Hello,

We are a small firm that builds survey aircraft to order, one customer at a time, about 20 a year. We need a small electric fixed-wing UAV with a pusher propeller, so that its camera has a clear view forward and down.

It should stay up for 0.9 h on one charge at loitering speed. Our chargers are for 14.8 V packs. To come home against the wind it must reach 20 m/s, with full control at that speed, and it must stand a 4 g pull-up. Ready to fly it may weigh 2.5 kg. It travels assembled in a van, on a shelf of 1.6 by 1.0 m.

It takes off from and lands on paved or closely mown strips, on its own wheels, and may touch down sinking at 1.4 m/s. Standing, the propeller must clear the ground by 40 mm. The battery has to stay put in a 15 g stop. We fly in light showers and in sun, from 0 to 40 °C.

Our software needs an autopilot of 44 by 85 by 15 mm, and a single-board computer of 85 by 56 mm with holes at 58 by 49 mm. Under the belly we want two recesses open downwards, each able to take a sensor 30 mm across and 15 mm deep. They stay empty for now, but whatever holds them must come off for refitting.

In the field, the crew changes the battery and the computer's memory card without tools. They must be able to make the motor dead from outside, with nothing opened. If the motor circuit fails in the air, the control surfaces must keep their power.

Please propose a design we can build in these numbers, and tell us plainly what still needs testing.

Regards

**Design reasoning**

**Where the tail goes when the propeller is in its way**

I start from mass, because it sets everything else. I design for the full 2.5 kg, or 24.5 N. At 13.1 m/s, with a lift-to-drag ratio of about 8, flying takes 24.5 / 8 × 13.1 = 40 W. Half is lost in motor and propeller, which makes 80 W, and I allow 16 W for electronics and servos: 96 W. Over 0.9 h that is 87 Wh, and with a fifth kept back the pack must hold 87 / 0.8 = 109 Wh. A lithium-polymer pack of 5.5 Ah holds 14.8 × 5.5 = 81 Wh and falls short even without a reserve. One of 109 Wh would weigh about 0.67 kg. So I take twelve high-current lithium-ion cells of 2.8 Ah, three abreast and four in series: 14.4 × 8.4 = 121 Wh in about 0.60 kg. They charge to 16.8 V, as 14.8 V packs do.

The propeller, 239 mm across, sits behind the wing, and the tail has to reach past it. A single boom underneath would push the motor's axis some 140 mm above that boom. The thrust line would then stand almost 300 mm above the ground, and even half the thrust would tip the aircraft onto its nose. Two booms 312 mm apart let the axis stay at z 28, just above the wing, with 34 mm between blade tip and boom.

The nose is then free for the camera, which looks 28° down. The computer stands behind it, then the pack, the regulator board and, under the wing, the autopilot. The pod is 92 mm wide and up to 100 mm high. I aim the balance at 28% of the chord. The pack is 0.105 kg heavier than the 81 Wh one and lies 198 mm ahead of that point, so until the tail grows, the balance is 9 mm further forward, at 24%.

**A wing in pieces that stand on end**

At 20 aircraft a year, moulds for composite shells would never earn their keep, and each customer's change would need a new one. I sinter the shells from PA12, which needs no tooling and lets ribs, spar collars and servo bays grow with the skin. Each wing piece stands on end, so the aerofoil and the spar bores lie in the layers. The longest is 205 mm.

The skin is 0.7 mm. Over about 0.52 m² of surface that is some 0.37 kg, and 1.2 mm would add 0.26 kg. Crossed ribs keep the thin skin in shape.

Carbon tubes take the bending. At 4 g each half-wing lifts 49 N. Spread over 690 mm, that gives 49 × 0.345 = 16.9 N m at the middle. The main spar, 10 mm outside and 9 mm inside, has a section modulus of 33.8 mm³, so it sees 500 MPa if it carries everything. A 6 by 4 mm tube there would see about 990 MPa. That size does as the rear spar, which mainly stops twist. Both spars are glued at the wing centre only, so the nylon can grow and shrink along them. PETG keys close the joints between the pieces.

The booms are 12 by 11 mm tubes, glued and screwed into sockets under the wing. The left socket is open underneath for most of its length.

**Wheels, and the urge to nose over**

Two wheels behind the balance point and one under the nose would resist tipping, but the landing would then go through legs on a 0.7 mm wing shell. I put one main wheel under the pod, ahead of the balance point, and a small wheel below each boom's end. Those legs also hold the propeller 50 mm off the ground.

A landing at 1.4 m/s brings ½ × 2.5 × 1.4² = 2.45 J. The foam tyre is 10 mm deep and gives about 7. With the shells' flex, that makes 8 mm, a mean force of 306 N and a peak that I take as 480 N. The fork passes it to two webs in the belly module, then to a floor frame and a bulkhead in the hull. The glued lap between nose and pod runs up to the rim, where the nose's weight pulls hardest.

The price is the take-off. The thrust line passes 188 mm above the main wheel's contact with the ground. Standing, the motor can give about 23 N, or 4.3 N m about a blocked wheel. The parts weigh 2.35 kg, and they hold back only 23.1 × 0.099 = 2.3 N m. So up to 8 m/s the autopilot caps the thrust at 11 N (2.1 N m) and holds the elevator up.

**Motor and control forces**

A direct-drive outrunner of 1,000 rpm/V gives 0.0095 N m per ampere. At full throttle on a fresh pack I expect 42 A, so 0.40 N m. That is the motor's peak; it can give 0.30 N m for long, so full throttle is for short climbs. With a pitch of 127 mm and 14,750 rpm, the propeller advances at 31 m/s. But the aircraft comes home on a partly empty pack: at 14.4 V that is about 31 × 14.4 / 16.8 = 27 m/s, and less toward the end. Whether the thrust left at 20 m/s beats the drag isn't shown. It must be worked out for the lowest voltage, and if it falls short, the propeller needs more pitch, and the autopilot must then cap the motor's current on a fresh pack. The motor stands on a laser-cut aluminium cross, 2 mm clear of the nylon firewall. Cooling air enters at the nose, past baffles that catch the drops, and leaves through and beside the motor.

For the surfaces I take 20 m/s (245 Pa), full throw and a hinge moment coefficient of 0.3. That asks 0.04 N m of each aileron, 0.05 of the elevator and 0.08 of each rudder. The aileron servos stall at 0.34 N m and the tail's at 0.20. I count on half: 0.17 and 0.10. Arm and horn are both 16 mm long, so torque passes one to one. The elevator also stands in the propeller's wash. At up to 31 m/s there, it would ask 0.05 × (31 / 20)² = 0.12 N m, more than I count on. The wash must be worked out along with the larger tail, and a stronger servo chosen if the figure stands. Above about 22 m/s the rudders' throw must be reduced in software. There are no mechanical stops.

Each surface turns on a 2 mm carbon rod shut in at both ends. Each servo hangs on a printed PETG cover with two screws. In the wing these screws stand in a line parallel to the pushrod. In the tail they lie on the servo's axis, so a rim stiffens the cover, and I still expect the surface to give 0.3 to 0.5 degrees at rated torque.

**Power that outlives the motor**

The pack feeds a power module through its plug and 49 mm of lead, and everything splits there. The motor has a 60 A fuse, and a red arming plug on the pod's back breaks its circuit. The autopilot has its own limited 5.2 V outlet. A 10 A fuse feeds a board with three separate 5 V, 3 A regulators: tail servos, aileron servos and computer. Only the pack, its plug and leads, and the module are shared.

Thin leads run in clips along the hull. Aileron leads lie in a duct between the spars. Tail leads run through the booms, with plugs under small covers at both ends, so a tail servo changes without touching the pod. An aileron servo's lead ends under the motor mount, which must come off for it.

**Putting it together**

The nose is equipped first and glued to the pod's centre. The tail is screwed together as a unit. The wing pieces slide onto the spars, the empty booms go into their sockets, and then the leads are drawn through. Four M3 screws clamp motor mount and wing to the pod. The hatch hooks in at the nose and a pair of magnets holds its rear. Two straps and two padded stops hold the pack. At 15 g it pushes with 0.60 × 147 = 88 N. All on one pad, 10 mm up, that pulls 88 × 10 / 11.7 = 75 N on one screw. The pack's middle lies 18.5 mm above the pad's, so it also tries to tip forward, which asks 88 × 18.5 / 82 = 20 N of the rear strap. A 20 mm gate in the front stop lets two fingers draw the memory card once the pack is out.

**What the brief gets**

- Span 1,380 mm, length about 890 mm, on a shelf of 1,600 by 1,000: met, and to be kept under 1,000 mm with the longer booms called for below.
- Propeller clearance, 50 mm where 40 is asked: met.
- 14.8 V supply, autopilot and computer fit, clear camera view: met. The pack charges to 16.8 V, the autopilot has a tray of 46 by 94 mm with 37 mm of height, and the computer's posts stand 58 by 49 mm apart. The lens sits some 270 mm ahead of the main wheel and looks away from it.
- Battery and card without tools, motor dead from outside: met.
- Surfaces powered after a motor fault: to be tested. The motor has its own fuse, but the regulators must ride out the voltage dip while it opens.
- Recesses: met. They are 63 by 75 and 65 by 45 mm at the mouth, in a module on four screws. At 18 mm deep they still measure 54 by 64 and 55 by 38, which takes a sensor 30 mm across and 15 deep.
- Mass: to be weighed. I estimate the parts at 2.35 kg before leads and paint. The larger tail, called for below, comes on top. With leads and paint it may use up the 0.15 kg left, so add them up before it is ordered.
- 0.9 h: met by the sum, with a reserve. At 2.5 kg it takes 87 of the pack's 121 Wh, or 72%. The lift-to-drag ratio behind it is an estimate, so the time must be flown as a test.
- 20 m/s with full control, and 4 g: to be tested, the wing by proof load for 2.5 kg.
- Take-off on its own wheels: to be tested, on mown grass above all. With a blocked wheel, 2.1 N m of thrust stands against 2.3 of weight, so the margin is the elevator's.
- Landing at 1.4 m/s: to be tested by drops at 2.5 kg. The 3 mm main axle then bears about 1,440 N mm, and bends at 1,440 / 2.65 mm³ = 540 MPa. Soft stainless steel yields near 200, so the axle is a pin of hard-drawn stainless spring steel, which yields above 1,000. It takes no knurl and is glued into the fork. The legs are rigid, and a harder arrival bottoms the tyre.
- 15 g on the pack: to be tested, pads and straps together, with the 88 N that the pack pushes with.
- Showers, sun, and 0 to 40 °C: to be tested, with the temperatures of pack and computer logged in full sun. Drains and gaps for the nylon's growth are in place.

The tail is small: 0.0335 m² × 0.34 m / (0.26 m² × 0.2 m) = 0.22 in tail volume. Balance therefore matters, and pitch stability is the first thing to fly for. But 0.35 or more is usual, and an aircraft that won't hold its pitch can come down on someone. The neutral point must be worked out before any flight and the stabilizer enlarged to suit, which adds mass at the tail. Between the booms it can grow only toward the propeller, which costs arm, so the booms must lengthen too, within the 110 mm that the van's shelf leaves. The pack has no protection chip, which could cut the controls in the air, so the autopilot must bring the aircraft home before it runs flat.

One change is still missing from the model below: the larger stabilizer on its longer booms. It holds up release; nobody flies the aircraft before.

design.py (build123d, millimetres) builds the pieces and their assembly, and ends with product, the parts list, where each made piece names the folder of its shop programs. Its other words: bodies: what moves as one, the first standing still; joins: how the copies of a body hold; joints: a tree, each at 0 in the pose drawn; loops: pins that close a linkage; rolls: how it runs on the floor; cables: drawn only; order: each copy with the way it comes from, and how far; show: about six seconds of the product at work; along: threaded on before the wire is fixed; in_place: wound, tied or threaded where it sits; yearly: how many are made in a year; spec: the ratings, loads, sizes and flows of such a product; turn: leaves its place by turning; drives: what moves each axis; balances: it walks, flies, swims or balances. Part 1 of 4:

FILE: design.py
import math
from functools import cache

from build123d import *


# Twin-boom pusher UAV. Aircraft datum: x to the right wing, y forward from the wing's leading edge, z up from its flat underside.
# Wing pieces have their origin on their root face, tail pieces at the stabilizer's leading edge, flaps on their hinge line; the pod's pieces share the aircraft datum.

# ---- Walls, fits and screw holes
SKIN, POD_WALL, END_RIB = 0.7, 0.9, 0.8
GAP, PLAY, BOND = 0.5, 0.3, 0.15  # round control surfaces; on the size of a sliding fit; a glue line
PILOT, CLEAR, HEAD_ROOM, BOSS = 1.7, 2.4, 4.6, 6  # for ST2.2 tapping screws, ISO 7049
M3_CLEAR, M3_HEAD_ROOM, M3_BOSS = 3.4, 6.4, 8
INSERT_D, INSERT_L = 4, 4  # M3 heat-set insert; drawn at the size of its hole, without the knurl
KNURL = 0.08  # a pin's knurl is drawn as a plain band; its crests stand 0.25 over the pin and cut into the nylon
POWDER_HOLE, LEAD_IN = 4.5, 0.5

# ---- Wing
CHORD, WING_TOP = 200, 24
FLAT_FROM, NOSE_Z = -50.6, 7
CLARK_Y = ((520, 4), (42, 17), (3.5, 111.5), (24, 24), (89, 19), (320, 14.5), (1170, 4.1))  # radius and turn of each arc, from the flat round the nose
EDGE_THICK, EDGE_SLOPE = 1.14, 0.24
CENTRE_END, BOOM_SECTION_END, PANEL_JOINT, TIP_JOINT, CURL_FROM = 90, 182, 387, 591, 626
CURL_R = 70
TIP_ROWS = ((0, 0, -200), (11, -23, -200), (22, -49, -201), (33, -77, -202), (44, -108, -203), (54, -138, -205), (61, -162, -207), (66, -184, -209))  # angle of the curl, leading edge, trailing edge
TIP_HOLLOW_ROWS = 6
MAIN_SPAR = dict(d=10, bore=9, y=-56, z=12, reach=612)
REAR_SPAR = dict(d=6, bore=4, y=-120, z=9, reach=420)
RIB_BAY, SPAR_COLLAR = 100, 8  # crossed ribs
BOOM_RIB, BOOM_RIB_WINDOW = 2, (-92, 11.5, 18, 6.5)  # carries the boom's load into both spars
RIB_WINDOWS = ((-23, 10.5, 13, 6.8), (-87, 11.2, 23, 8.4), (-155, 5.6, 13, 3))  # y, z and half axes; the middle one is the cable duct
KEY_L, KEY_W, KEY_H, KEY_Z, KEY_HOLES = 40, 6, 4.4, 5.7, 28
KEY_Y, KEY_SEAT, KEY_STOP = (-42.5, -134), 2, 1  # each slot is blind, so that its key stops with the pilots under the screw holes
KEY_X = (82, BOOM_SECTION_END, PANEL_JOINT, TIP_JOINT)
KEY_SCREW_X = (KEY_X[0] - KEY_HOLES / 2, KEY_X[1] + KEY_HOLES / 2, KEY_X[3] - KEY_HOLES / 2, KEY_X[3] + KEY_HOLES / 2)
LEAD_HATCH = ((-13, 13), (-90, -66))  # the servo leads drop into the pod
SEAT_HALF, SEAT_BLEND = 28, 9  # the motor mount's seat runs out into the trailing edge

# ---- Ailerons
AILERON_FROM, AILERON_CUT = 411, -153.3
AILERON_R, AILERON_Y, AILERON_CHORD = 5.2, -159.5, 50.5  # nose radius, hinge line, hinge to trailing edge
AILERON_SPAN = TIP_JOINT - AILERON_FROM - 2 * GAP
HINGE_D, HINGE_BORE, HINGE_GRIP, HINGE_BOSS = 2, 2.05, 8, 6  # carbon hinge rods, free in their bores and shut in at both ends
AILERON_THROW, ELEVATOR_THROW, RUDDER_THROW = 20, 20, 25

# ---- Booms
BOOM_X, BOOM_Z, BOOM_D, BOOM_BORE = 156, -5, 12, 11
BOOM_FRONT, BOOM_L, BOOM_SCREW_Y = -75, 350, -85.5
SOCKET_D, SOCKET_BLEND, SOCKET_NOSE, SOCKET_SEAT = 15.4, 17, 13, -13
BARE_W, BARE_TO = 11, -91  # the left socket is open underneath
BOOM_WINDOWS, WINDOW_L, WINDOW_W = (-104, -396), 20, 6  # ways for the tail leads
FRAME_BORE, FRAME_SCREW_Y, FRAME_SCREW_SEAT = BOOM_D + 0.2, -417, 8  # each tail frame sits dry on its boom, held by one cross screw

# ---- Tail; its y runs from the stabilizer's leading edge
TAIL_Y, TAIL_W = -366, 23
STAB_HALF, STAB_CHORD, STAB_T, STAB_Z, STAB_NOSE = BOOM_X - TAIL_W / 2, 68, 16, 6, 26
STAB_RIBS = (55, 100)
STAB_SCREW_Y, STAB_SCREW_SEAT, STAB_SCREW_GRIP = (-7, -61), 4 - TAIL_W / 2, 10  # two screws draw each tail frame onto the stabilizer's root
TAIL_SPAR = dict(d=5, bore=4, y=-16, z=STAB_Z, reach=164)
SPIGOT_Y, SPIGOT_D, SPIGOT_BORE, SPIGOT_L = -49, 11, 9, 3  # clocks the stabilizer and passes the elevator servo's plug
ELEVATOR_R, ELEVATOR_Y, ELEVATOR_CHORD, ELEVATOR_CORNER, LUG_T = 6.5, -75.5, 43, 32, 3
ELEVATOR_SPAN = 2 * (STAB_HALF - LUG_T - 2 * GAP)  # it grows in the sun, while the carbon spar holds the stabilizer to its length
ELEVATOR_ROD_L = 293
HUB_FRONT, HUB_CHORD, HUB_BOTTOM, HUB_TOP, HUB_NOSE = 19, 73.5, -13, 18, 15
ROOT_BLEND = ((8, 0), (4, 0.6), (1.5, 2), (0, 4))  # from the root, and how far the stabilizer's section has grown
FIN_TOP, FIN_SWEEP, FIN_CAP = 146, 36, 5
RUDDER_R, RUDDER_Y, RUDDER_CHORD, RUDDER_CORNER = 7.5, -82, 83, 18
COLLAR_D, COLLAR_TOP, COLLAR_H = 21, 12, 17
TENON_W, TENON_H, TENON_L = 8, 6, 8
RUDDER_SPAN = FIN_TOP - COLLAR_TOP - 2 * GAP
COLLAR_SCREW_DOWN, COLLAR_SCREW_SEAT = 10, -4.5  # one screw holds the collar and shuts the rudder's rod in
RUDDER_ROD_FOOT, RUDDER_ROD_L = COLLAR_TOP - COLLAR_SCREW_DOWN + CLEAR / 2 + GAP, 146  # its end play lets the fin shrink in the cold
DRAIN_Y, DRAIN_L, DRAIN_W = -67, 10, 4.2
LEG_LEAN, LEG_W, LEG_NOSE, LEG_HEEL = 3.5, 21, 12, 7
LEG_ROWS = ((-12, 12, -63), (-22, 7, -53), (-40, 2, -44), (-65, -1, -38), (-95, -2, -35), (-120, -2, -34))  # z, front, rear
LEG_SLOT_TOP, LEG_SLOT_R = -94, 2.5

# ---- Wheels
GROUND_ANGLE = 4  # of the flat underside; the Clark Y chord then meets the ground at 6
WHEEL_D, TYRE_EDGE, AXLE_D, AXLE_BOSS = 34, 6, 3, 4.5
MAIN_WHEEL_Y, MAIN_WHEEL_Z, MAIN_WHEEL_W, MAIN_AXLE_L = 43, -143, 20, 30
TAIL_WHEEL_Y, TAIL_WHEEL_W, TAIL_AXLE_L = -378, 13, 20
AXLE_KNURL = 3
TAIL_WHEEL_Z = MAIN_WHEEL_Z + (MAIN_WHEEL_Y - TAIL_WHEEL_Y) * math.tan(math.radians(GROUND_ANGLE))
RIM_D, RIM_FLANGE_D, RIM_FLANGE_T, WHEEL_BORE = 14, 17, 1.5, 3.1  # an acetal hub runs on the steel axle
TYRE_INSET, TYRE_STRETCH = 0.3, 0.4  # the foam is 10 deep and gives about 7 in a landing; it is stretched onto the hub

# ---- Pod. Rows: y, half width, half width of the belly, belly, crown
BELLY, SPLIT, POD_JOINT, SILL, SILL_T, LAP = -52, NOSE_Z, 60, 5, 1.2, 10
POD_HALF, CROWN, SADDLE_FROM = 46, 40, -20
JOINT_FOOT, JOINT_KNEE = 28, -9  # the joint leans aft from this height down to the belly
ARCH = 0.9
ARCH_LIFT = (12 - 10 * ARCH) / 20  # puts the top of the arch at the crown
JOINT_ROW = (POD_JOINT, POD_HALF, 40, BELLY, CROWN)
BOAT_ROWS = ((-200, 31, 29.5, -3, CROWN), (-180, 34, 31.5, -12, CROWN), (-150, 37.5, 33.5, -30, CROWN), (-118, 40, 35.5, -48, CROWN), (-101, 41, 37, BELLY, CROWN))
TUB_ROWS = (BOAT_ROWS[-1], (-50, 43.5, 40, BELLY, CROWN), (-10, 45.5, 40, BELLY, CROWN), (15, *JOINT_ROW[1:]), (POD_JOINT + 2, *JOINT_ROW[1:]))
FRONT_ROWS = ((JOINT_FOOT - 4, *JOINT_ROW[1:]), JOINT_ROW, (150, 46, 40, BELLY, 39), (220, 46, 40, BELLY, 35), (270, 46, 39.5, BELLY, 28), (300, 45.5, 39, BELLY, 20), (318, 43, 37, BELLY, 13), (332, 37, 31, BELLY, 6), (342, 28, 22, BELLY, 0))
FIREWALL_Y, FIREWALL_T = -156, 3
FRAME_T, ARCH_DEPTH = 1.6, 7  # two arches at the arming socket
GEAR_FRAME_T, GEAR_FRAME_Y, GEAR_FRAME_TOP, BULKHEAD_Y, BULKHEAD_TOP = 2.4, 42, -42.5, 58, -33  # a floor frame and a bulkhead take the main wheel's load to the hull's sides
KNEE_FOOT, KNEE_TOP = 16, -22
DRAIN_D, BELLY_DRAIN_Y, LIMBER_X = 4, -96, 18  # water runs aft through the frames, and out through the module's rear cup
SPINE_ROWS = ((FIREWALL_Y, 35, 29, BELLY, 51), (-130, 38, 32, BELLY, 50), (-100, 40.5, 34, BELLY, 48), (-50, 43.5, 38, BELLY, 44), *TUB_ROWS[2:4], JOINT_ROW)
CHIN_Y, CHIN_ANGLE, CHIN_T, NOSE_STEPS, SPINE_STEPS = 310, 62, 1.8, 17, 11
HATCH_END, HATCH_BAR, NOSE_BAR = 296, 12, 4
TONGUE_W, TONGUE_L, TONGUE_T, HATCH_GRIP = 24, 5, 1.2, (2, 16, 7)  # the hatch hooks under the nose, and is lifted by a fin at its rear
MAGNET_D, MAGNET_H, MAGNET_Y = 8, 3, POD_JOINT + HATCH_BAR / 2  # a pair of magnets holds its rear down, 200 from the compass
HATCH_FLANGE, HATCH_LIP = (84, 224), (90, 200)
WING_SCREWS = tuple((x, y) for y in (-28, -104) for x in (-28, 28))
TAIL_SCREWS, TAIL_SCREW_SEAT = ((-28, -185), (28, -185)), -3
MOUNT_SEAT, MOUNT_T = 5, 6
MOUNT_ROWS = ((-CHORD, 52, MOUNT_T), (-187, 69, MOUNT_T), (FIREWALL_Y + 1, 66, 11))  # y, width, thickness
MOUNT_WINDOW = ((-22, 22), (-186, FIREWALL_Y))  # round the motor plate
SWITCH_Y, SWITCH_Z, SWITCH_WELL, SWITCH_D, SWITCH_SEAT = 106, -40, 12, 8, -39.5
STATIC_PORTS, STATIC_D = ((186, -39), (185, -48)), 1.5  # the upper one leads to the airspeed sensor, the lower one is a vent
NIPPLE_X, NIPPLE_D = -38, 3.2  # takes the static hose
INLET_X, INLET_UP, INLET = 22, 24, (5, 14)  # cooling air; smaller than the outlets, so that the pod stays near the outside pressure
BAFFLE_X, BAFFLE_UP, BAFFLE_DEPTH, BAFFLE_T, DRIP_D = (17, 29), (13, 36), 8, 1, 2.5  # turns each inlet's air upward; drops strike it and drip onto the belly
OUTLET_D, OUTLET_X, OUTLET = 26, 22, (6, 14)  # the air leaves through the motor and beside it; the motor's leads pass the right slot

# ---- Module housing: empty, with two blind cups and two screw wells. Outlines are the right halves
MODULE_BOTTOM, MODULE_FLOOR, MODULE_ROOF, BOWL_EDGE = -90, 1.5, BELLY - 2.5, 4
BOWL_BOTTOM = ((0, -101.5), (16, -100), (28, -88), (37, -72), (39.5, -55), (34, -38), (20, -23), (0, -15))
BOWL_TOP = ((0, -100.5), (17, -99.5), (31, -92), (39, -76), (39.5, -57), (34, -38), (20, -23), (0, -15))
PROW_BACK, PROW_HALF = -27, 40
PROW_BOTTOM = ((PROW_HALF, -5), (38, 8), (33, 21), (26, 35), (16, 54), (0, 61))
PROW_TOP = ((PROW_HALF, -5), (39, 15), (35, 35), (28, 52), (16, 70), (0, 78))
REAR_CUP = ((0, -95.5), (12, -89), (23, -76), (31, -61), (31.5, -47), (25, -33), (14, -24), (0, -20.5))
FRONT_CUP = ((0, -15), (16, -12), (28, -4), (32.5, 8), (28, 20), (16, 28), (0, 30))
REAR_CUP_Y, FRONT_CUP_Y = -55, 8
CUP_ROWS = ((MODULE_BOTTOM, 1), (-72, 0.85), (MODULE_ROOF, 0.28))  # z, scale
PORT_X, PORT_Y, PORT = 34, -16.5, (10, 19)
MODULE_SCREWS = ((-PORT_X, PORT_Y), (PORT_X, PORT_Y), (0, REAR_CUP_Y), (0, FRONT_CUP_Y))
MODULE_BOSS_TOP = -45.5
FORK_BACK, FORK_FRONT, FORK_TOP_HALF, FORK_HALF, FORK_WAIST, FORK_SLOT, FORK_SLOT_TOP, FORK_WALL = 31, 53, 26, 15.5, -120, 22, -124, 1.6
FORK_PILOT_R, FORK_PILOT_L = 10, 6
FORK_SCREWS, FORK_SEAT = ((-14, 35), (14, 35), (-11.5, 48.5), (11.5, 48.5)), 3

# ---- Propeller drive
MOTOR_Z, MOTOR_D, MOTOR_L, MOTOR_BASE = 28, 31, 43, 6
STATOR_D, STATOR_L, VENT_D, VENT_R = 25, 26, 5, 10.5
MOTOR_HOLES = tuple((r * math.cos(math.radians(a)), r * math.sin(math.radians(a))) for r, a in ((8, 45), (9.5, 135), (8, 225), (9.5, 315)))  # M3 at 16 and 19, the usual face of a small outrunner
PLATE_T, PLATE_HOLES, PLATE_ARM, PLATE_BORE, PLATE_STANDOFF = 2, (34, 22), 7.5, 8, 2  # the motor's aluminium cross stands off the nylon on four brass inserts
MOTOR_Y = FIREWALL_Y - PLATE_STANDOFF - PLATE_T
SHAFT_D, ADAPTER_D, ADAPTER_L, STUD_D, STUD_PITCH, STUD_L = 4, 11, 7, 5, 0.8, 14  # M5 left-hand propeller stud: the blades' drag tightens the nut
PROP_HUB_D, PROP_HUB_L, PROP_PITCH, PROP_ANGLE = 13, 8, 127, 32.5
BLADE_ROWS = ((4, 9, 4.5, 5), (16, 10, 5, 4), (30, 16, 7, 3), (45, 23, 9.5, 2.8), (60, 26, 11.5, 2.5), (80, 24, 11, 2.1), (100, 18, 9, 1.6), (113, 13, 6.5, 1.2), (119.5, 5, 2, 0.8))  # radius, chord, leading edge, thickness
SPINNER_D, SPINNER_L, SPINNER_BAND, SPINNER_THREAD, SPINNER_DRILL, SPINNER_DEPTH = 12, 15, 4, 7.2, 4.2, 8.6
SPINNER_TIP_R = 1.5
SPINNER_ARC_R = ((SPINNER_L - SPINNER_BAND) ** 2 + (SPINNER_D / 2 - SPINNER_TIP_R) ** 2) / (SPINNER_D - 2 * SPINNER_TIP_R)
TOMMY_D, TOMMY_Z = 2, 11.5

# ---- Servos and linkages
SERVO_L, SERVO_T, SERVO_OFFSET, SERVO_TOP, SERVO_EARS, SERVO_HOLES, EAR_T = 23, 12, 5.5, 8, 32, 28, 2  # micro servo case; SERVO_TOP is above the ears' seat
AILERON_SERVO_H, TAIL_SERVO_H, SPLINE_D = 27.6, 24, 4.8
ARM_R, ARM_T, ARM_RISE, LINK_PIN, LINK_HOLE = 16, 2, 2.5, 1.5, 1.55
HORN_FOOT, HORN_DEPTH, HORN_EYE = (-16, -4), 2, 2.6
CLEVIS_W, CLEVIS_SLOT, CLEVIS_FORK, CLEVIS_L, CLEVIS_NECK = 5, 2.3, 6, 12, 4
CLIP_T, CLIP_MOUTH, CLIP_AT = 0.5, 3.3, (8.2, 11.2)  # the clevis pin's clip snaps round the neck, and a fingernail lifts it off
PUSHROD_D, PUSHROD_L, PUSHROD_THREAD = 2, 20, 8
COVER_T, COVER_LUG, COVER_RIM = 1.2, 6, 4.2
# A bay: half length and half width, the seat of the servo's ears, how far apart its cover's screws are and their line's angle to the servo's axis, and how far the skin and the cover's face lie from that axis
AILERON_BAY = dict(u=19.5, v=17.5, ear=7.6, screws=41, turn=90, skin=8, face=7.2, point=34.2)
ELEVATOR_BAY = dict(u=19, v=17.5, ear=2, screws=46, turn=0, skin=STAB_T / 2, face=7.2, point=0)
FIN_BAY = {**ELEVATOR_BAY, "skin": TAIL_W / 2, "face": TAIL_W / 2 - 0.8}
AILERON_BAY_AT, ELEVATOR_BAY_AT, FIN_BAY_AT = (446.5, -119.5, 8), (0, -47, STAB_Z), (0, -53.5, 44)
LEAD_V, LEAD_NOTCH = 9.5, (9, 4.5)  # passes a three-pin servo plug

# ---- Plug wells: a cover in the wing's top and one in the fin's outer side open onto the boom's windows, and the tail's leads part there
WELL = dict(u=16, v=10.5, screws=28, turn=90, skin=0.8, face=0, point=0)  # as a bay, measured from the cover's face
WELL_LEDGE, WELL_WALL, WELL_RIM, WELL_BOSS = 0.8, 2.2, 3, 7
WING_WELL_AT, WING_WELL_SLOPE, FIN_WELL_AT = (138.5, -99, 20.6), 6.5, (TAIL_W / 2 - WELL["skin"], -23, 19.5)
LEAD_PLUG, LEAD_PLUG_NOSE, WEB_T, WEB_L = (10.5, 4, 24), (8, 2.7, 5), 0.8, 16  # a mated pair of 2.54 mm servo plugs, taped to a web behind the cover
WING_WEB_AT, FIN_WEB_AT = (135.5, -99, 6), (0, -27, 21)

# ---- Equipment in the pod. Boxes: sizes in x, y and z; trays and deck: x and y from and to
PLY = 2
BATTERY_TRAY_Z, AVIONICS_TRAY_Z, BOARD_Z, COMPUTER_Z = -46, -42, -39, -34
BATTERY_SIZE, BATTERY_Y = (39, 137, 57), 142  # twelve 18650 cells: two wide, two long and three high
STOP_T, STOP_H, STOP_FOOT, STOP_SCREW_X, STOP_SCREW_BACK, BUFFER_T = 3.2, 20, 3, 31, 8.5, 2  # a padded stop at each end of the pack, held by the tray's screws
STOP_GATE, STOP_SILL = 20, (10, 4)  # two fingers draw the computer's card through the gate, with the pack out; a sill of this depth and height joins the two sides
BUFFER_W = (BATTERY_SIZE[0] - STOP_GATE) / 2
STOP_Y = BATTERY_SIZE[1] / 2 + BUFFER_T  # from the pack's middle to each stop's face
BATTERY_TRAY = ((-37.5, 37.5), (BATTERY_Y - STOP_Y - STOP_T, BATTERY_Y + STOP_Y + STOP_T))
BATTERY_TRAY_SCREWS = tuple((side * STOP_SCREW_X, BATTERY_Y + end * (STOP_Y - STOP_SCREW_BACK)) for end in (-1, 1) for side in (-1, 1))
AVIONICS_TRAY = ((-23, 23), (-100, -6))
AVIONICS_TRAY_SCREWS = tuple((x, y) for y in (-96, -10) for x in (-17, 17))
STRAP_W, STRAP_T, STRAP_Y = 16, 1.5, (128, 190)
AUTOPILOT_SIZE, AUTOPILOT_Y, PAD_SIZE = (44, 85, 15), -50, (36, 70, 3)
BOARD_SIZE, BOARD_Y, BOARD_HOLES, BOARD_HOLE_D = (68, 58, 1.6), 26, (60, 50), 2.7
BOARD_INPUT, BOARD_OUTPUT, BOARD_SIGNALS = (18, 23.5), (-18, 23.5), (15.5, -24)
BOARD_HEADERS = {name: (-23 + 5 * k, -23.5) for k, name in enumerate(("left aileron", "right aileron", "left rudder", "elevator", "right rudder", "motor"))}
COMPUTER_SIZE, COMPUTER_Y, COMPUTER_HOLES, COMPUTER_HOLE_D = (56, 85, 1.6), 250, (49, 58), 2.7  # Raspberry Pi 4; COMPUTER_Y is the middle of its hole pattern
COMPUTER_REAR, JACK_OUT = -COMPUTER_HOLES[1] / 2 - 3.5, 3  # the card's edge, and how far the jacks overhang the other one
PIN_HEADER_X, PIN_HEADER_H, RIBBON_AT, RIBBON_H = -COMPUTER_HOLES[0] / 2, 8.5, (16.5, 13), 5.5
CARD, CARD_OUT, CARD_Z = (11, 15, 0.8), 2.5, -1.1  # microSD, under the board; it stands so far out of the edge
CAMERA_UP, CAMERA_BACK, CAMERA_SIZE, LENS_D = 28, 7.5, (25, 24, 1), 7.4
CAMERA_HOLES, CAMERA_EDGE = tuple((x, y) for y in (-12.5, 0) for x in (-10.5, 10.5)), -14.5  # Raspberry Pi Camera Module 2, from its lens, which lies between one pair of holes
PITOT_D, PITOT_L, PITOT_TIP, PITOT_Z = 4, 42, 348, -6
DECK = ((-42, 42), (228, 278))
DECK_SCREWS = ((-37, 253), (37, 253))
ESC_SIZE, ESC_X, ESC_Y, ESC_Z = (30, 56, 11), 7, -95, 24.5
ARMING_Y, ARMING_Z, XT60, XT60_PINS, XT60_DEPTH, XT60_GRIP = 26, 27, (16, 8, 16), 7.2, 7, 12
SUPPLY_X, SUPPLY_Z = 31, 13.5  # the spine's XT60 faces the hatch bay, beside the pack
POWER_MODULE_SIZE, POWER_MODULE_AT = (12, 22, 20), (SUPPLY_X, 161)
FUSE_FRONT = POWER_MODULE_AT[1] - POWER_MODULE_SIZE[1] / 2 - 5  # both fuses stand right at the power module's outputs, with the leads soldered to their tabs
FUSE_SIZE, FUSE_X, TAP_FUSE_SIZE, TAP_FUSE_X = (9, 44, 13), 28, (4.5, 18, 12), 35.2  # a MIDI link, 41 long, and a MINI blade, 16 long
BATTERY_PLUG_SIZE, BATTERY_PLUG_AT = (24, 16, 8), (5, POWER_MODULE_AT[1])  # it lies on the pack, where fingers reach both halves
LOOM_X, LOOM_CLIP_Y, LOOM_CLIP_X, LOOM_CLIP_Z, LOOM_CLIP_W, LOOM_CLIP_T = 42, (92, 176), 39.2, (-20, 2), 6, 1.2  # two clips on each side of the hull keep the thin leads out of the pack's way
USB_SIZE, USB_AT = (12, 18, 10), (28, 238)
AERIAL_Y, AERIAL_Z, AERIAL_BASE, AERIAL_D, AERIAL_L = 50, 32, (6.4, 16), 1.2, 165  # a quarter wave at 433 MHz
RADIO_SIZE, RADIO_AT = (10, 43, 24), (-31, 160)
GPS_SIZE, GPS_AT = (28, 28, 8), (0, 263)
RECEIVER_SIZE, RECEIVER_AT = (14, 24, 5), (-18, 258)
AIRSPEED_SIZE, AIRSPEED_AT = (14, 20, 6), (18, 256)

X, Y, Z = Vector(1, 0, 0), Vector(0, 1, 0), Vector(0, 0, 1)
ADD, CUT, KEEP = Mode.ADD, Mode.SUBTRACT, Mode.INTERSECT
ON_BASE = (Align.CENTER, Align.CENTER, Align.MIN)
FAR = 400
ALL = (-FAR, FAR)
CHIN = Plane((0, CHIN_Y, BELLY), x_dir=X, z_dir=(0, -math.sin(math.radians(CHIN_ANGLE)), math.cos(math.radians(CHIN_ANGLE))))  # z points into the nose
WING_WELL = Plane(WING_WELL_AT, x_dir=X, z_dir=(-Z).rotate(Axis.X, WING_WELL_SLOPE))  # z points into the wing
FIN_WELL = Plane(FIN_WELL_AT, x_dir=Z, z_dir=-X)
CAMERA = Plane(CHIN.from_local_coords((0, CAMERA_UP, CAMERA_BACK)), x_dir=X, z_dir=CHIN.z_dir)


# ======================================================================== Features

def about(middle, size):
    return middle - size / 2, middle + size / 2


def corners(size, at=(0, 0)):
    return tuple((x, y) for y in about(at[1], size[1]) for x in about(at[0], size[0]))


def level(spots, z):
    return [(x, y, z) for x, y in spots]


def block(x, y, z, mode=ADD, at=Plane.XY):
    """A box between the given faces."""
    with Locations(at * Pos(sum(x) / 2, sum(y) / 2, sum(z) / 2)):
        Box(abs(x[1] - x[0]), abs(y[1] - y[0]), abs(z[1] - z[0]), mode=mode)


def bosses(spots, along, d, length, mode=ADD):
    """Cylinders that start at the spots."""
    with Locations(*(Plane(spot, z_dir=along) for spot in spots)):
        Cylinder(d / 2, length, align=ON_BASE, mode=mode)


def holes(spots, along, d, depth):
    bosses(spots, along, d, depth, CUT)


def lead_ins(spots, along, d):
    """Chamfers at the mouths of bores."""
    with Locations(*(Plane(spot, z_dir=along) for spot in spots)):
        Cone(d / 2 + LEAD_IN, d / 2, LEAD_IN, align=ON_BASE, mode=CUT)


def prism(sketch, plane, span, mode=ADD):
    """The sketch, drawn on the plane and extruded between two distances from it."""
    extrude(plane.offset(span[0]) * sketch, span[1] - span[0], dir=plane.z_dir, mode=mode)


def outline(*points):
    with BuildSketch() as sketch:
        with BuildLine():
            Polyline(*points, close=True)
        make_face()
    return sketch.sketch


def ovals(*rows):
    with BuildSketch() as sketch:
        for x, y, a, b in rows:
            with Locations((x, y)):
                Ellipse(a, b)
    return sketch.sketch


def slots(spots, length, width, angle=0):
    with BuildSketch() as sketch:
        with Locations(*spots):
            SlotOverall(length, width, rotation=angle)
    return sketch.sketch


def mirrored(right):
    with BuildPart() as left:
        add(right)
        mirror(about=Plane.YZ, mode=Mode.REPLACE)
    return left.part


def faired(rows, count):
    """Rows at even steps of their first column, on curves that pass through the given ones and never overshoot."""
    steps = [b[0] - a[0] for a, b in zip(rows, rows[1:])]
    rates = [[(v - u) / h for u, v in zip(a, b)] for a, b, h in zip(rows, rows[1:], steps)]
    slopes = [rates[0], *([2 * p * q / (p + q) if p * q > 0 else 0 for p, q in zip(a, b)] for a, b in zip(rates, rates[1:])), rates[-1]]
    out = []
    for i in range(count):
        t, k = i / (count - 1) * sum(steps), 0
        while k < len(steps) - 1 and t / steps[k] > 1:
            t, k = t - steps[k], k + 1
        t, h = t / steps[k], steps[k]
        out.append([(1 + 2 * t) * (1 - t) ** 2 * a + t * (1 - t) ** 2 * h * p + t * t * (3 - 2 * t) * b + t * t * (t - 1) * h * q for a, b, p, q in zip(rows[k], rows[k + 1], slopes[k], slopes[k + 1])])
    return out


# ======================================================================== Servo bays
# A bay's x is the servo's output axis, its z points from the cover to the side where the arm comes out.

def bay_outline(bay, grow=0.0):
    """With an ear for each of the cover's screws, unless it is shrunk."""
    u, v = bay["u"] + grow, bay["v"] + grow
    with BuildSketch() as sketch:
        if bay["point"]:
            add(outline((-u, -v), (u, -v), (bay["point"] + grow, -1.5 - grow / 3), (bay["point"] + grow, 1.5 + grow / 3), (u, v), (-u, v)))
        else:
            Rectangle(2 * u, 2 * v)
        if grow >= 0:
            SlotCenterToCenter(bay["screws"], BOSS + 1 + 2 * grow, rotation=bay["turn"])
    return sketch.sketch


def cover_screws(bay):
    return [Vector(u, 0, -bay["face"]).rotate(Axis.Z, bay["turn"]) for u in about(0, bay["screws"])]


def lead_notch(bay, at, lead_v):
    block((-bay["u"] - 5, 1 - bay["u"]), about(lead_v, LEAD_NOTCH[0]), about(0, LEAD_NOTCH[1]), CUT, at)


def bay_walls(bay, at, lead_v):
    """The walls round a servo, the bosses of its cover's screws and the notch for its lead."""
    span = (-bay["skin"] - 1, bay["skin"] + 8)
    prism(bay_outline(bay, 1.1), at, span)
    prism(bay_outline(bay, -0.5), at, span, CUT)
    lead_notch(bay, at, lead_v)


def bay_openings(bay, at, output_v):
    """The cover's recess, its screws' pilots and the slot for the servo arm."""
    prism(bay_outline(bay, PLAY), at, (-bay["skin"] - 1, COVER_T - bay["face"]), CUT)
    holes([at.from_local_coords(spot) for spot in cover_screws(bay)], at.z_dir, PILOT, 8)
    prism(slots([(bay["ear"] + SERVO_TOP + ARM_RISE, output_v)], 20, 4.2, 90), at, (0, ARM_R), CUT)


def servo_cover(bay):
    """A cover with two lugs that the servo's ears are screwed to. Where its own screws lie on the servo's axis, a rim carries the pushrod's moment to them."""
    with BuildPart() as cover:
        prism(bay_outline(bay), Plane.XY, (-bay["face"], COVER_T - bay["face"]))
        if not bay["turn"]:
            prism(bay_outline(bay, -0.8), Plane.XY, (-bay["face"], COVER_RIM - bay["face"]))
            block((bay["ear"] + SERVO_TOP - TAIL_SERVO_H - PLAY, arm_plane(bay) + ARM_T), about(0, SERVO_L + 0.4), (COVER_T - bay["face"], 0), CUT)
            block((bay["ear"], bay["ear"] + EAR_T + PLAY), ALL, about(0, SERVO_T - 2), CUT)
        for side in (-1, 1):
            block((bay["ear"] - COVER_LUG, bay["ear"]), (side * (SERVO_L / 2 + 0.2), side * (bay["v"] - 0.8)), (-bay["face"], 3.2))
        holes([(bay["ear"], v, 0) for v in about(0, SERVO_HOLES)], -X, PILOT, COVER_LUG)
        holes(cover_screws(bay), Z, CLEAR, COVER_T)
    return cover.part


def make_aileron_servo_cover():
    return servo_cover(AILERON_BAY)


def make_elevator_servo_cover():
    return servo_cover(ELEVATOR_BAY)


def make_rudder_servo_cover():
    return servo_cover(FIN_BAY)


def well_walls(at):
    """The rim round a plug well, and the bosses of its cover's screws."""
    prism(bay_outline(WELL, WELL_WALL), at, (-WELL["skin"] - 1, WELL_RIM))
    bosses([at.from_local_coords(spot) for spot in cover_screws(WELL)], at.z_dir, BOSS, WELL_BOSS)


def well_openings(at):
    """The cover's recess, the opening inside its ledge, and its screws' pilots."""
    prism(bay_outline(WELL, PLAY), at, (-WELL["skin"] - 1, COVER_T), CUT)
    prism(bay_outline(WELL, -WELL_LEDGE), at, (0, WELL_RIM + 0.1), CUT)
    holes([at.from_local_coords(spot) for spot in cover_screws(WELL)], at.z_dir, PILOT, WELL_BOSS + 0.1)


def make_plug_cover():
    with BuildPart() as cover:
        prism(bay_outline(WELL), Plane.XY, (0, COVER_T))
        holes(cover_screws(WELL), Z, CLEAR, COVER_T)
    return cover.part


# ======================================================================== Wing

@cache
def wing_section(inset=0.0, size=1.0):
    """Clark Y in (y, z), at a share of the full chord and less a wall."""
    edge = 2 * inset + 0.5 if inset > 0 else max(EDGE_THICK * size, 0.9)
    trim = math.degrees((edge - EDGE_THICK * size) / EDGE_SLOPE / (CLARK_Y[-1][0] * size))
    with BuildSketch() as sketch:
        with BuildLine():
            start = point = Vector(FLAT_FROM * size, inset)
            heading = X
            for radius, turn in CLARK_Y:
                arc = JernArc(point, heading, radius * size - inset, turn - trim * (radius == CLARK_Y[-1][0]))
                point, heading = arc @ 1, arc % 1
            Polyline(point, (point.X, inset), start)
        make_face()
    return sketch.sketch


def crossed_ribs(length):
    """Two rows of crossed ribs, in plan."""
    bays = max(round(length / RIB_BAY), 1)
    step = length / bays
    with BuildSketch() as sketch:
        with Locations(*(((k + 0.5) * step, y) for k in range(bays) for y in (-CHORD / 4, -3 * CHORD / 4))):
            for side in (-1, 1):
                Rectangle(math.hypot(step, CHORD / 2) + 2, SKIN, rotation=side * math.degrees(math.atan2(CHORD / 2, step)))
    return sketch.sketch


def keys_in(root, end):
    """The stretches that keys take up in a wing piece, and their screws, from its root."""
    spans = [about(side * x, KEY_L + 2 * BOND) for x in KEY_X for side in (-1, 1)]
    screws = [(side * x - root, y) for x in KEY_SCREW_X for side in (-1, 1) for y in KEY_Y if root < side * x < end]
    return [(max(a, root) - root, min(b, end) - root) for a, b in spans if a < end and b > root], screws


def spars_in(root, end):
    return [(spar, min(end, spar["reach"] + 1) - root) for spar in (MAIN_SPAR, REAR_SPAR) if spar["reach"] > root]


def key_slots(grow):
    with BuildSketch() as sketch:
        with Locations(*((y, KEY_Z) for y in KEY_Y)):
            Rectangle(KEY_W + PLAY + 2 * grow, KEY_H + PLAY + 2 * grow)
    return sketch.sketch


def wing_ribs(length):
    with BuildPart() as ribs:
        prism(crossed_ribs(length), Plane.XY, (-1, WING_TOP))
        prism(ovals(*RIB_WINDOWS), Plane.YZ, (-5, length + 5), CUT)
    return ribs.part


def wing_fittings(root, end):
    """What stands between the ribs: spar collars, key sleeves and screw bosses."""
    spans, screws = keys_in(root, end)
    for spar, length in spars_in(root, end):
        bosses([(x, spar["y"], spar["z"]) for x in (0, end - root - SPAR_COLLAR) if x < length], X, spar["d"] + PLAY + 2, SPAR_COLLAR)
    for a, b in spans:
        prism(key_slots(SKIN + 0.1), Plane.YZ, (a - KEY_STOP, b + KEY_STOP))
    if screws:
        bosses(level(screws, 0), Z, HEAD_ROOM + 2.4, KEY_Z)


def wing_bores(root, end, faces):
    """Spar bores and blind key slots with their lead-ins, screw holes, and the end ribs' windows for leads and powder."""
    spans, screws = keys_in(root, end)
    with BuildPart(mode=Mode.PRIVATE) as bores:
        for spar, length in spars_in(root, end):
            bosses([(-1, spar["y"], spar["z"])], X, spar["d"] + PLAY, length + 2)
        for span in spans:
            prism(key_slots(0), Plane.YZ, span)
        for x in faces:
            prism(ovals(*RIB_WINDOWS[:2]), Plane.YZ, about(x, 2 * END_RIB + 0.4))
            extrude(Plane.YZ.offset(x) * key_slots(LEAD_IN), LEAD_IN, dir=-X if x else X, taper=45)
        if screws:
            bosses(level(screws, -1), Z, HEAD_ROOM, KEY_SEAT + 1)
            bosses(level(screws, 0), Z, CLEAR, KEY_Z + KEY_H)
    add(bores.part, mode=CUT)
    for spar, length in spars_in(root, end):
        for x in faces:
            if x <= length:
                lead_ins([(x, spar["y"], spar["z"])], -X if x else X, spar["d"] + PLAY)


def wing_room(length, frame):
    with BuildPart() as room:
        prism(wing_section(SKIN), Plane.YZ, (END_RIB, length - END_RIB))
        add(frame, mode=CUT)
    return room.part


def seat_section():
    """The motor mount's seat, with a blend at each side; in (x, z)."""
    with BuildSketch() as sketch:
        with BuildLine():
            Spline((SEAT_HALF, MOUNT_SEAT), (SEAT_HALF + SEAT_BLEND, SKIN), tangents=((1, 0), (1, -0.2)))
            Polyline((SEAT_HALF + SEAT_BLEND, SKIN), (SEAT_HALF + SEAT_BLEND, 0), (0, 0), (0, MOUNT_SEAT), (SEAT_HALF, MOUNT_SEAT))
        make_face()
        mirror(about=Plane.YZ)
    return sketch.sketch


def make_wing_centre():
    """Origin on its left face."""
    span = 2 * CENTRE_END
    posts, ties = ([(x + CENTRE_END, y) for x, y in spots] for spots in (WING_SCREWS, TAIL_SCREWS))
    seat = about(CENTRE_END, 2 * BOAT_ROWS[0][1] + 2), (-CHORD, TAIL_SCREWS[0][1] + 5)
    with BuildPart(mode=Mode.PRIVATE) as frame:
        wing_fittings(-CENTRE_END, CENTRE_END)
        block(*seat, (0, WING_TOP))
        add(wing_ribs(span))
    with BuildPart() as centre:
        prism(wing_section(), Plane.YZ, (0, span))
        prism(seat_section(), Plane((CENTRE_END, 0, 0), x_dir=X, z_dir=-Y), (-seat[1][1], CHORD))
        add(wing_room(span, frame.part), mode=CUT)
        bosses(level(posts, 0.3), Z, M3_BOSS - 1.5, WING_TOP - 0.3)
        wing_bores(-CENTRE_END, CENTRE_END, (0, span))
        holes(level(posts, -1), Z, M3_CLEAR, WING_TOP + 2)
        holes(level(ties, -1), Z, CLEAR, WING_TOP)
        block([x + CENTRE_END for x in LEAD_HATCH[0]], LEAD_HATCH[1], (-1, 4), CUT)
    return centre.part


def socket_section(size=1.0):
    """The boom's socket under the wing, blended into the skin; in (x, z)."""
    r, lean = SOCKET_D / 2, math.radians(25)
    with BuildSketch() as sketch:
        with BuildLine():
            flank = Vector(r * math.cos(lean), BOOM_Z - r * math.sin(lean))
            RadiusArc((0, BOOM_Z - r), flank, -r)
            Spline(flank, (SOCKET_BLEND, 0), tangents=((math.sin(lean), math.cos(lean)), (1, 0.08)))
            Polyline((SOCKET_BLEND, 0), (SOCKET_BLEND, 0.4), (0, 0.4), (0, BOOM_Z - r))
        make_face()
        mirror(about=Plane.YZ)
        scale(by=size, about=(0, 0.4, 0))
    return sketch.sketch


@cache
def make_boom_section_right():
    span, x = BOOM_SECTION_END - CENTRE_END, BOOM_X - CENTRE_END
    across = Plane((x, 0, 0), x_dir=X, z_dir=-Y)
    well, web = Plane(WING_WELL.origin - X * CENTRE_END, x_dir=X, z_dir=WING_WELL.z_dir), Vector(WING_WEB_AT) - X * CENTRE_END
    with BuildPart(mode=Mode.PRIVATE) as frame:
        block(about(x, BOOM_RIB), (REAR_SPAR["y"] - 8, MAIN_SPAR["y"] + 8), (0, WING_TOP))
        prism(ovals(BOOM_RIB_WINDOW), Plane.YZ, about(x, 2 * BOOM_RIB), CUT)
        for spar in (MAIN_SPAR, REAR_SPAR):
            bosses([(x - SPAR_COLLAR / 2, spar["y"], spar["z"])], X, spar["d"] + PLAY + 2, SPAR_COLLAR)
        bosses([(x, BOOM_SCREW_Y, 0)], Z, BOSS, 8)
        well_walls(well)
        block(about(web.X, WEB_L), about(web.Y, WEB_T), (0, web.Z + LEAD_PLUG[0] / 2))
        wing_fittings(CENTRE_END, BOOM_SECTION_END)
        add(wing_ribs(span))
    with BuildPart() as section:
        prism(wing_section(), Plane.YZ, (0, span))
        add(wing_room(span, frame.part), mode=CUT)
        prism(socket_section(), across, (-BOOM_FRONT - 2, CHORD))
        loft([across.offset(-BOOM_FRONT - 2 - SOCKET_NOSE * t) * socket_section(size) for t, size in ((0, 1), (0.5, 0.75), (1, 0.12))])
        bosses([(x, -CHORD, BOOM_Z)], Y, SOCKET_D - 0.4, CHORD + BOOM_FRONT + 1)
        bosses([(x, BOOM_SCREW_Y, SOCKET_SEAT)], Z, HEAD_ROOM + 0.6, 3)
        holes([(x, BOOM_FRONT, BOOM_Z)], -Y, BOOM_D + PLAY, CHORD)
        lead_ins([(x, -CHORD, BOOM_Z)], Y, BOOM_D + PLAY)
        prism(slots([(x, BOOM_WINDOWS[0])], WINDOW_L, WINDOW_W + 1, 90), Plane.XY, (BOOM_Z, BOOM_RIB_WINDOW[1]), CUT)
        holes([(x, BOOM_SCREW_Y, SOCKET_SEAT)], Z, CLEAR, 6)
        holes([(x, BOOM_SCREW_Y, 0)], Z, PILOT, 8)
        well_openings(well)
        wing_bores(CENTRE_END, BOOM_SECTION_END, (0, span))
    return section.part


def make_boom_section_left():
    with BuildPart() as section:
        add(make_boom_section_right())
        block(about(BOOM_X - CENTRE_END, BARE_W), (-CHORD - 1, BARE_TO), (SOCKET_SEAT - 1, BOOM_Z), CUT)
        mirror(about=Plane.YZ, mode=Mode.REPLACE)
    return section.part


@cache
def make_inner_panel_right():
    span = PANEL_JOINT - BOOM_SECTION_END
    with BuildPart(mode=Mode.PRIVATE) as frame:
        wing_fittings(BOOM_SECTION_END, PANEL_JOINT)
        add(wing_ribs(span))
    with BuildPart() as panel:
        prism(wing_section(), Plane.YZ, (0, span))
        add(wing_room(span, frame.part), mode=CUT)
        wing_bores(BOOM_SECTION_END, PANEL_JOINT, (0, span))
    return panel.part


def make_inner_panel_left():
    return mirrored(make_inner_panel_right())


@cache
def make_aileron_panel_right():
    span, cut_from = TIP_JOINT - PANEL_JOINT, AILERON_FROM - PANEL_JOINT
    bay = Plane(Vector(AILERON_BAY_AT) - X * PANEL_JOINT)
    with BuildPart(mode=Mode.PRIVATE) as roof:  # doubles the skin where the servo's arm comes through
        prism(bay_outline(AILERON_BAY, 0.3), bay, (0, WING_TOP))
        prism(wing_section(2 * SKIN), Plane.YZ, (0, span), CUT)
    with BuildPart(mode=Mode.PRIVATE) as fittings:
        wing_fittings(PANEL_JOINT, TIP_JOINT)
        block((cut_from - END_RIB, span), (-CHORD, AILERON_CUT + SKIN + 0.1), (0, WING_TOP))
        bosses([(0, AILERON_Y, AILERON_R)], X, HINGE_D + 3, cut_from)
        prism(ovals((AILERON_CUT + 7, 6.5, 4.5, 3)), Plane.YZ, (0, span), CUT)
        bay_walls(AILERON_BAY, bay, LEAD_V)
        add(roof.part)
    with BuildPart(mode=Mode.PRIVATE) as frame:
        add(wing_ribs(span))
        block((-5, cut_from), (-FAR, AILERON_Y - 8), ALL, CUT)
        prism(bay_outline(AILERON_BAY), bay, (-WING_TOP, WING_TOP), CUT)
        prism(ovals((AILERON_CUT + 7, 6.5, 4.5, 3)), Plane.YZ, (0, span), CUT)
        add(fittings.part)
        lead_notch(AILERON_BAY, bay, LEAD_V)
    with BuildPart() as panel:
        prism(wing_section(), Plane.YZ, (0, span))
        add(wing_room(span, frame.part), mode=CUT)
        block((cut_from, span + 1), (-CHORD - 1, AILERON_CUT), (-1, WING_TOP), CUT)
        wing_bores(PANEL_JOINT, TIP_JOINT, (0, span))
        holes([(0, AILERON_Y, AILERON_R)], X, HINGE_BORE, cut_from)
        holes([(cut_from, AILERON_Y - 8, AILERON_R - 1)], -X, POWDER_HOLE, 2 * END_RIB)
        bay_openings(AILERON_BAY, bay, -SERVO_OFFSET)
    return panel.part


def make_aileron_panel_left():
    return mirrored(make_aileron_panel_right())


def tip_section(angle, nose, tail, inset=0.0):
    """A section of the swept tip, square to its curl."""
    a, nose = math.radians(angle), nose - 1.4 * inset
    origin = (CURL_FROM - TIP_JOINT + CURL_R * math.sin(a), nose, CURL_R * (1 - math.cos(a)))
    return Plane(origin, x_dir=Y, z_dir=(math.cos(a), 0, math.sin(a))) * wing_section(inset, (nose - tail) / CHORD)


@cache
def make_wing_tip_right():
    straight, wall = CURL_FROM - TIP_JOINT, SKIN + 0.1
    with BuildPart(mode=Mode.PRIVATE) as frame:
        wing_fittings(TIP_JOINT, CURL_FROM)
        bosses([(0, AILERON_Y, AILERON_R)], X, HINGE_D + 3, HINGE_GRIP + 2)
        block(about(MAIN_SPAR["reach"] - TIP_JOINT - 3, 1.6), about(MAIN_SPAR["y"], 20), (0, WING_TOP))
    with BuildPart(mode=Mode.PRIVATE) as room:
        extrude(tip_section(*TIP_ROWS[0], wall), straight - END_RIB, dir=-X)
        loft([tip_section(*row, wall) for row in TIP_ROWS[:TIP_HOLLOW_ROWS]])
        add(frame.part, mode=CUT)
    with BuildPart() as tip:
        prism(wing_section(), Plane.YZ, (0, straight))
        loft([tip_section(*row) for row in TIP_ROWS])
        add(room.part, mode=CUT)
        wing_bores(TIP_JOINT, CURL_FROM, (0,))
        holes([(0, AILERON_Y, AILERON_R)], X, HINGE_BORE, HINGE_GRIP + GAP)
    return tip.part


def make_wing_tip_left():
    return mirrored(make_wing_tip_right())


def make_wing_key():
    with BuildPart() as key:
        Box(KEY_L, KEY_W, KEY_H)
        chamfer(key.edges().filter_by(Axis.Z), 1)
        holes([(x, 0, -KEY_H / 2) for x in about(0, KEY_HOLES)], Z, PILOT, KEY_H)
    return key.part


# ======================================================================== Control surfaces
# The hinge line is x, the trailing edge lies toward -y and the horn stands toward +z.

def surface_section(r, chord, droop, bulge, inset=0.0):
    """A round nose and two flanks; droop lays the underside flat, bulge fills the flanks out."""
    tail = 0.3 if inset else 0.6
    end = chord - (inset + tail - 0.6) / ((r - 0.6) * (1 + 4 * bulge) / chord)
    middle = -droop * end / chord
    r -= inset
    with BuildSketch() as sketch:
        with BuildLine():
            ThreePointArc((0, -r), (r, 0), (0, r))
            Line((-end, middle + tail), (-end, middle - tail))
            for side in (-1, 1):
                a, b = Vector(0, side * r), Vector(-end, middle + side * tail)
                if bulge:
                    ThreePointArc(a, (a + b) / 2 + Y * side * bulge * (r - tail), b)
                else:
                    Line(a, b)
        make_face()
    return sketch.sketch


def surface_plan(span, chord, corner, ends, inset=0.0):
    with BuildSketch() as sketch:
        with Locations((0, (20 - chord - 0.5 + inset) / 2)):
            Rectangle(span - 2 * inset, 20 + chord + 0.5 - inset)
        if corner:
            fillet([v for v in sketch.vertices().group_by(Axis.Y)[0] if math.copysign(1, v.X) in ends], corner - inset)
    return sketch.sketch

def control_surface(span, r, chord, horn_x, droop=0.0, bulge=0.0, corner=0, ends=(), open_ends=(-1, 1)):
    """A hollow flap: ribs that carry it on the hinge rod, and a slot for its horn."""
    vent = (-r - 3, -droop * (r + 3) / chord)
    count = round(span / 60)
    with BuildPart(mode=Mode.PRIVATE) as room:
        prism(surface_section(r, chord, droop, bulge, SKIN + 0.05), Plane.YZ, about(0, span))
        prism(surface_plan(span, chord, corner, ends, END_RIB), Plane.XY, about(0, 4 * r), KEEP)
        for k in range(1, count):
            block(about(span * (k / count - 0.5), 1), ALL, ALL, CUT)
        for side in (-1, 1):
            holes([(side * span / 2, 0, 0)], X * -side, HINGE_D + 3, HINGE_BOSS)
        block(about(horn_x, ARM_T + 2.2), (HORN_FOOT[0] - 1.2, HORN_FOOT[1] + 1.2), ALL, CUT)
    with BuildPart() as surface:
        prism(surface_section(r, chord, droop, bulge), Plane.YZ, about(0, span))
        if corner:
            prism(surface_plan(span + 0.02, chord, corner, ends), Plane.XY, about(0, 4 * r), KEEP)
        add(room.part, mode=CUT)
        holes([(-span / 2 - 1, 0, 0)], X, HINGE_BORE, span + 2)
        holes([(HINGE_BOSS + 1 - span / 2, 0, 0)], X, HINGE_BORE + PLAY, span - 2 * HINGE_BOSS - 2)
        for k in range(1, count):  # ways for the powder
            holes([(span * (k / count - 0.5) - 0.6, *vent)], X, POWDER_HOLE, 1.2)
        holes([(side * span / 2 - END_RIB - 0.1, *vent) for side in open_ends], X, POWDER_HOLE, 2 * END_RIB + 0.2)
        block(about(horn_x, ARM_T + PLAY), (HORN_FOOT[0] - BOND, HORN_FOOT[1] + BOND), (-HORN_DEPTH, 2 * r), CUT)
    return surface.part


def arm_plane(bay):
    """How far along the servo's axis its arm lies from the middle of the bay."""
    return bay["ear"] + SERVO_TOP + ARM_RISE


AILERON_X, RUDDER_Z = (AILERON_FROM + TIP_JOINT) / 2, (COLLAR_TOP + FIN_TOP) / 2


@cache
def make_aileron_right():
    return control_surface(AILERON_SPAN, AILERON_R, AILERON_CHORD, AILERON_BAY_AT[0] + arm_plane(AILERON_BAY) - AILERON_X, droop=AILERON_R - 0.6)


def make_aileron_left():
    return mirrored(make_aileron_right())


def make_elevator():
    return control_surface(ELEVATOR_SPAN, ELEVATOR_R, ELEVATOR_CHORD, arm_plane(ELEVATOR_BAY), bulge=0.15, corner=ELEVATOR_CORNER, ends=(-1, 1))


@cache
def make_rudder_right():
    """Its +x is up."""
    return control_surface(RUDDER_SPAN, RUDDER_R, RUDDER_CHORD, FIN_BAY_AT[2] - arm_plane(FIN_BAY) - RUDDER_Z, bulge=0.24, corner=RUDDER_CORNER, ends=(1,), open_ends=(1,))


def make_rudder_left():
    return mirrored(make_rudder_right())


def make_horn():
    """Origin on the hinge line: x forward, y out from the surface."""
    back, front = HORN_FOOT
    with BuildPart() as horn:
        prism(outline((back, -HORN_DEPTH), (front, -HORN_DEPTH), (front, 9), (HORN_EYE - 0.6, ARM_R - 1.5), (-1.5, ARM_R + HORN_EYE - 0.6), (back, 8)), Plane.XY, about(0, ARM_T))
        bosses([(0, ARM_R, -ARM_T / 2)], Z, 2 * HORN_EYE, ARM_T)
        holes([(0, ARM_R, -ARM_T / 2)], Z, LINK_HOLE, ARM_T)
    return horn.part


def make_pushrod():
    """M2 at both ends."""
    with BuildPart() as rod:
        with Locations(Plane.YZ):
            Cylinder(PUSHROD_D / 2, PUSHROD_L)
    return rod.part


# ======================================================================== Tail

def strut_section(front, rear, width, nose, heel, inset=0.0):
    """A round nose toward +y, flat sides and a heel with round corners; x is across."""
    half, front, rear, nose, heel = width / 2 - inset, front - 1.15 * inset, rear + inset, nose - 1.15 * inset, max(heel - inset, 0.4)
    with BuildSketch() as sketch:
        with BuildLine():
            Bezier((half, front - nose), (half, front - nose / 2), (0.6 * half, front + 0.35 * nose), (-0.6 * half, front + 0.35 * nose), (-half, front - nose / 2), (-half, front - nose))
            FilletPolyline((-half, front - nose), (-half, rear), (half, rear), (half, front - nose), radius=heel)
        make_face()
    return sketch.sketch


def make_stabilizer():
    """Origin under the middle of its leading edge."""
    along = Plane((0, 0, STAB_Z), x_dir=-Z, z_dir=X)
    bay, spar = Plane(ELEVATOR_BAY_AT), (TAIL_SPAR["y"], STAB_Z)
    with BuildPart(mode=Mode.PRIVATE) as frame:
        for x in STAB_RIBS:
            for side in (-1, 1):
                block(about(side * x, SKIN + 0.1), ALL, about(STAB_Z, STAB_T))
        prism(ovals((-45, STAB_Z, 17, 5)), Plane.YZ, ALL, CUT)
        for side in (-1, 1):
            bosses([(side * STAB_HALF, *spar)], X * -side, TAIL_SPAR["d"] + PLAY + 2, 2 * SPAR_COLLAR)
            bosses([(side * STAB_HALF, y, STAB_Z) for y in STAB_SCREW_Y], X * -side, BOSS, STAB_SCREW_GRIP + 1)
        bay_walls(ELEVATOR_BAY, bay, -LEAD_V)
    with BuildPart(mode=Mode.PRIVATE) as room:
        prism(strut_section(0, -STAB_CHORD, STAB_T, STAB_NOSE, 1.2, SKIN + 0.08), along, about(0, 2 * (STAB_HALF - LUG_T + GAP)))
        add(frame.part, mode=CUT)
    with BuildPart() as stabilizer:
        prism(strut_section(0, -STAB_CHORD, STAB_T, STAB_NOSE, 1.2), along, about(0, 2 * (STAB_HALF - ROOT_BLEND[0][0])))
        for side in (-1, 1):
            loft([along.offset(side * (STAB_HALF - back)) * strut_section(grown, -STAB_CHORD, STAB_T + 2 * grown, STAB_NOSE + grown, 1.2) for back, grown in ROOT_BLEND], ruled=True)
            prism(slots([(ELEVATOR_Y + 5, STAB_Z)], 20, 10), Plane.YZ, sorted((side * (STAB_HALF - LUG_T), side * STAB_HALF)))
        bosses([(-STAB_HALF - SPIGOT_L, SPIGOT_Y, STAB_Z)], X, SPIGOT_D, 2 * (STAB_HALF + SPIGOT_L))
        chamfer([e for side in (0, -1) for e in stabilizer.edges().group_by(Axis.X)[side]], 0.3)
        add(room.part, mode=CUT)
        for side in (-1, 1):
            holes([(side * (STAB_HALF - LUG_T - 1), SPIGOT_Y, STAB_Z)], X * side, SPIGOT_BORE, 10)
            holes([(side * STAB_HALF, y, STAB_Z) for y in STAB_SCREW_Y], X * -side, PILOT, STAB_SCREW_GRIP + 2)
        holes([(-FAR / 2, *spar)], X, TAIL_SPAR["d"] + PLAY, FAR)
        holes([(-FAR / 2, ELEVATOR_Y, STAB_Z)], X, HINGE_BORE, FAR)
        bay_openings(ELEVATOR_BAY, bay, SERVO_OFFSET)
    return stabilizer.part


def leg_body(inset=0.0, foot=LEG_ROWS[-1][0]):
    rows = faired(LEG_ROWS, 13)
    lean = lambda z: (z - rows[0][0]) / (TAIL_WHEEL_Z - rows[0][0])
    steep = [math.hypot(1, (b[2] - a[2]) / (b[0] - a[0])) for a, b in zip(rows, rows[1:])]
    with BuildPart() as leg:
        loft([Pos(-LEG_LEAN * lean(z), 0, z) * strut_section(front, rear + inset * (s - 1), TAIL_W - 0.4 - (TAIL_W - 0.4 - LEG_W) * lean(z), LEG_NOSE + (HUB_NOSE - LEG_NOSE) * (1 - lean(z)), LEG_HEEL, inset)
              for (z, front, rear), s in zip(rows, steep + [1])])
        if inset:
            block(ALL, ALL, (foot, HUB_BOTTOM - 0.5), KEEP)
    return leg.part


def fin_body(inset=0.0):
    rows = ((HUB_BOTTOM + 1.4 * inset, HUB_FRONT), (HUB_TOP, HUB_FRONT), (FIN_TOP - inset, -FIN_SWEEP))
    with BuildPart() as fin:
        loft([Pos(0, 0, z) * strut_section(front, -HUB_CHORD, TAIL_W, HUB_NOSE, 2, inset) for z, front in rows], ruled=True)
    return fin.part
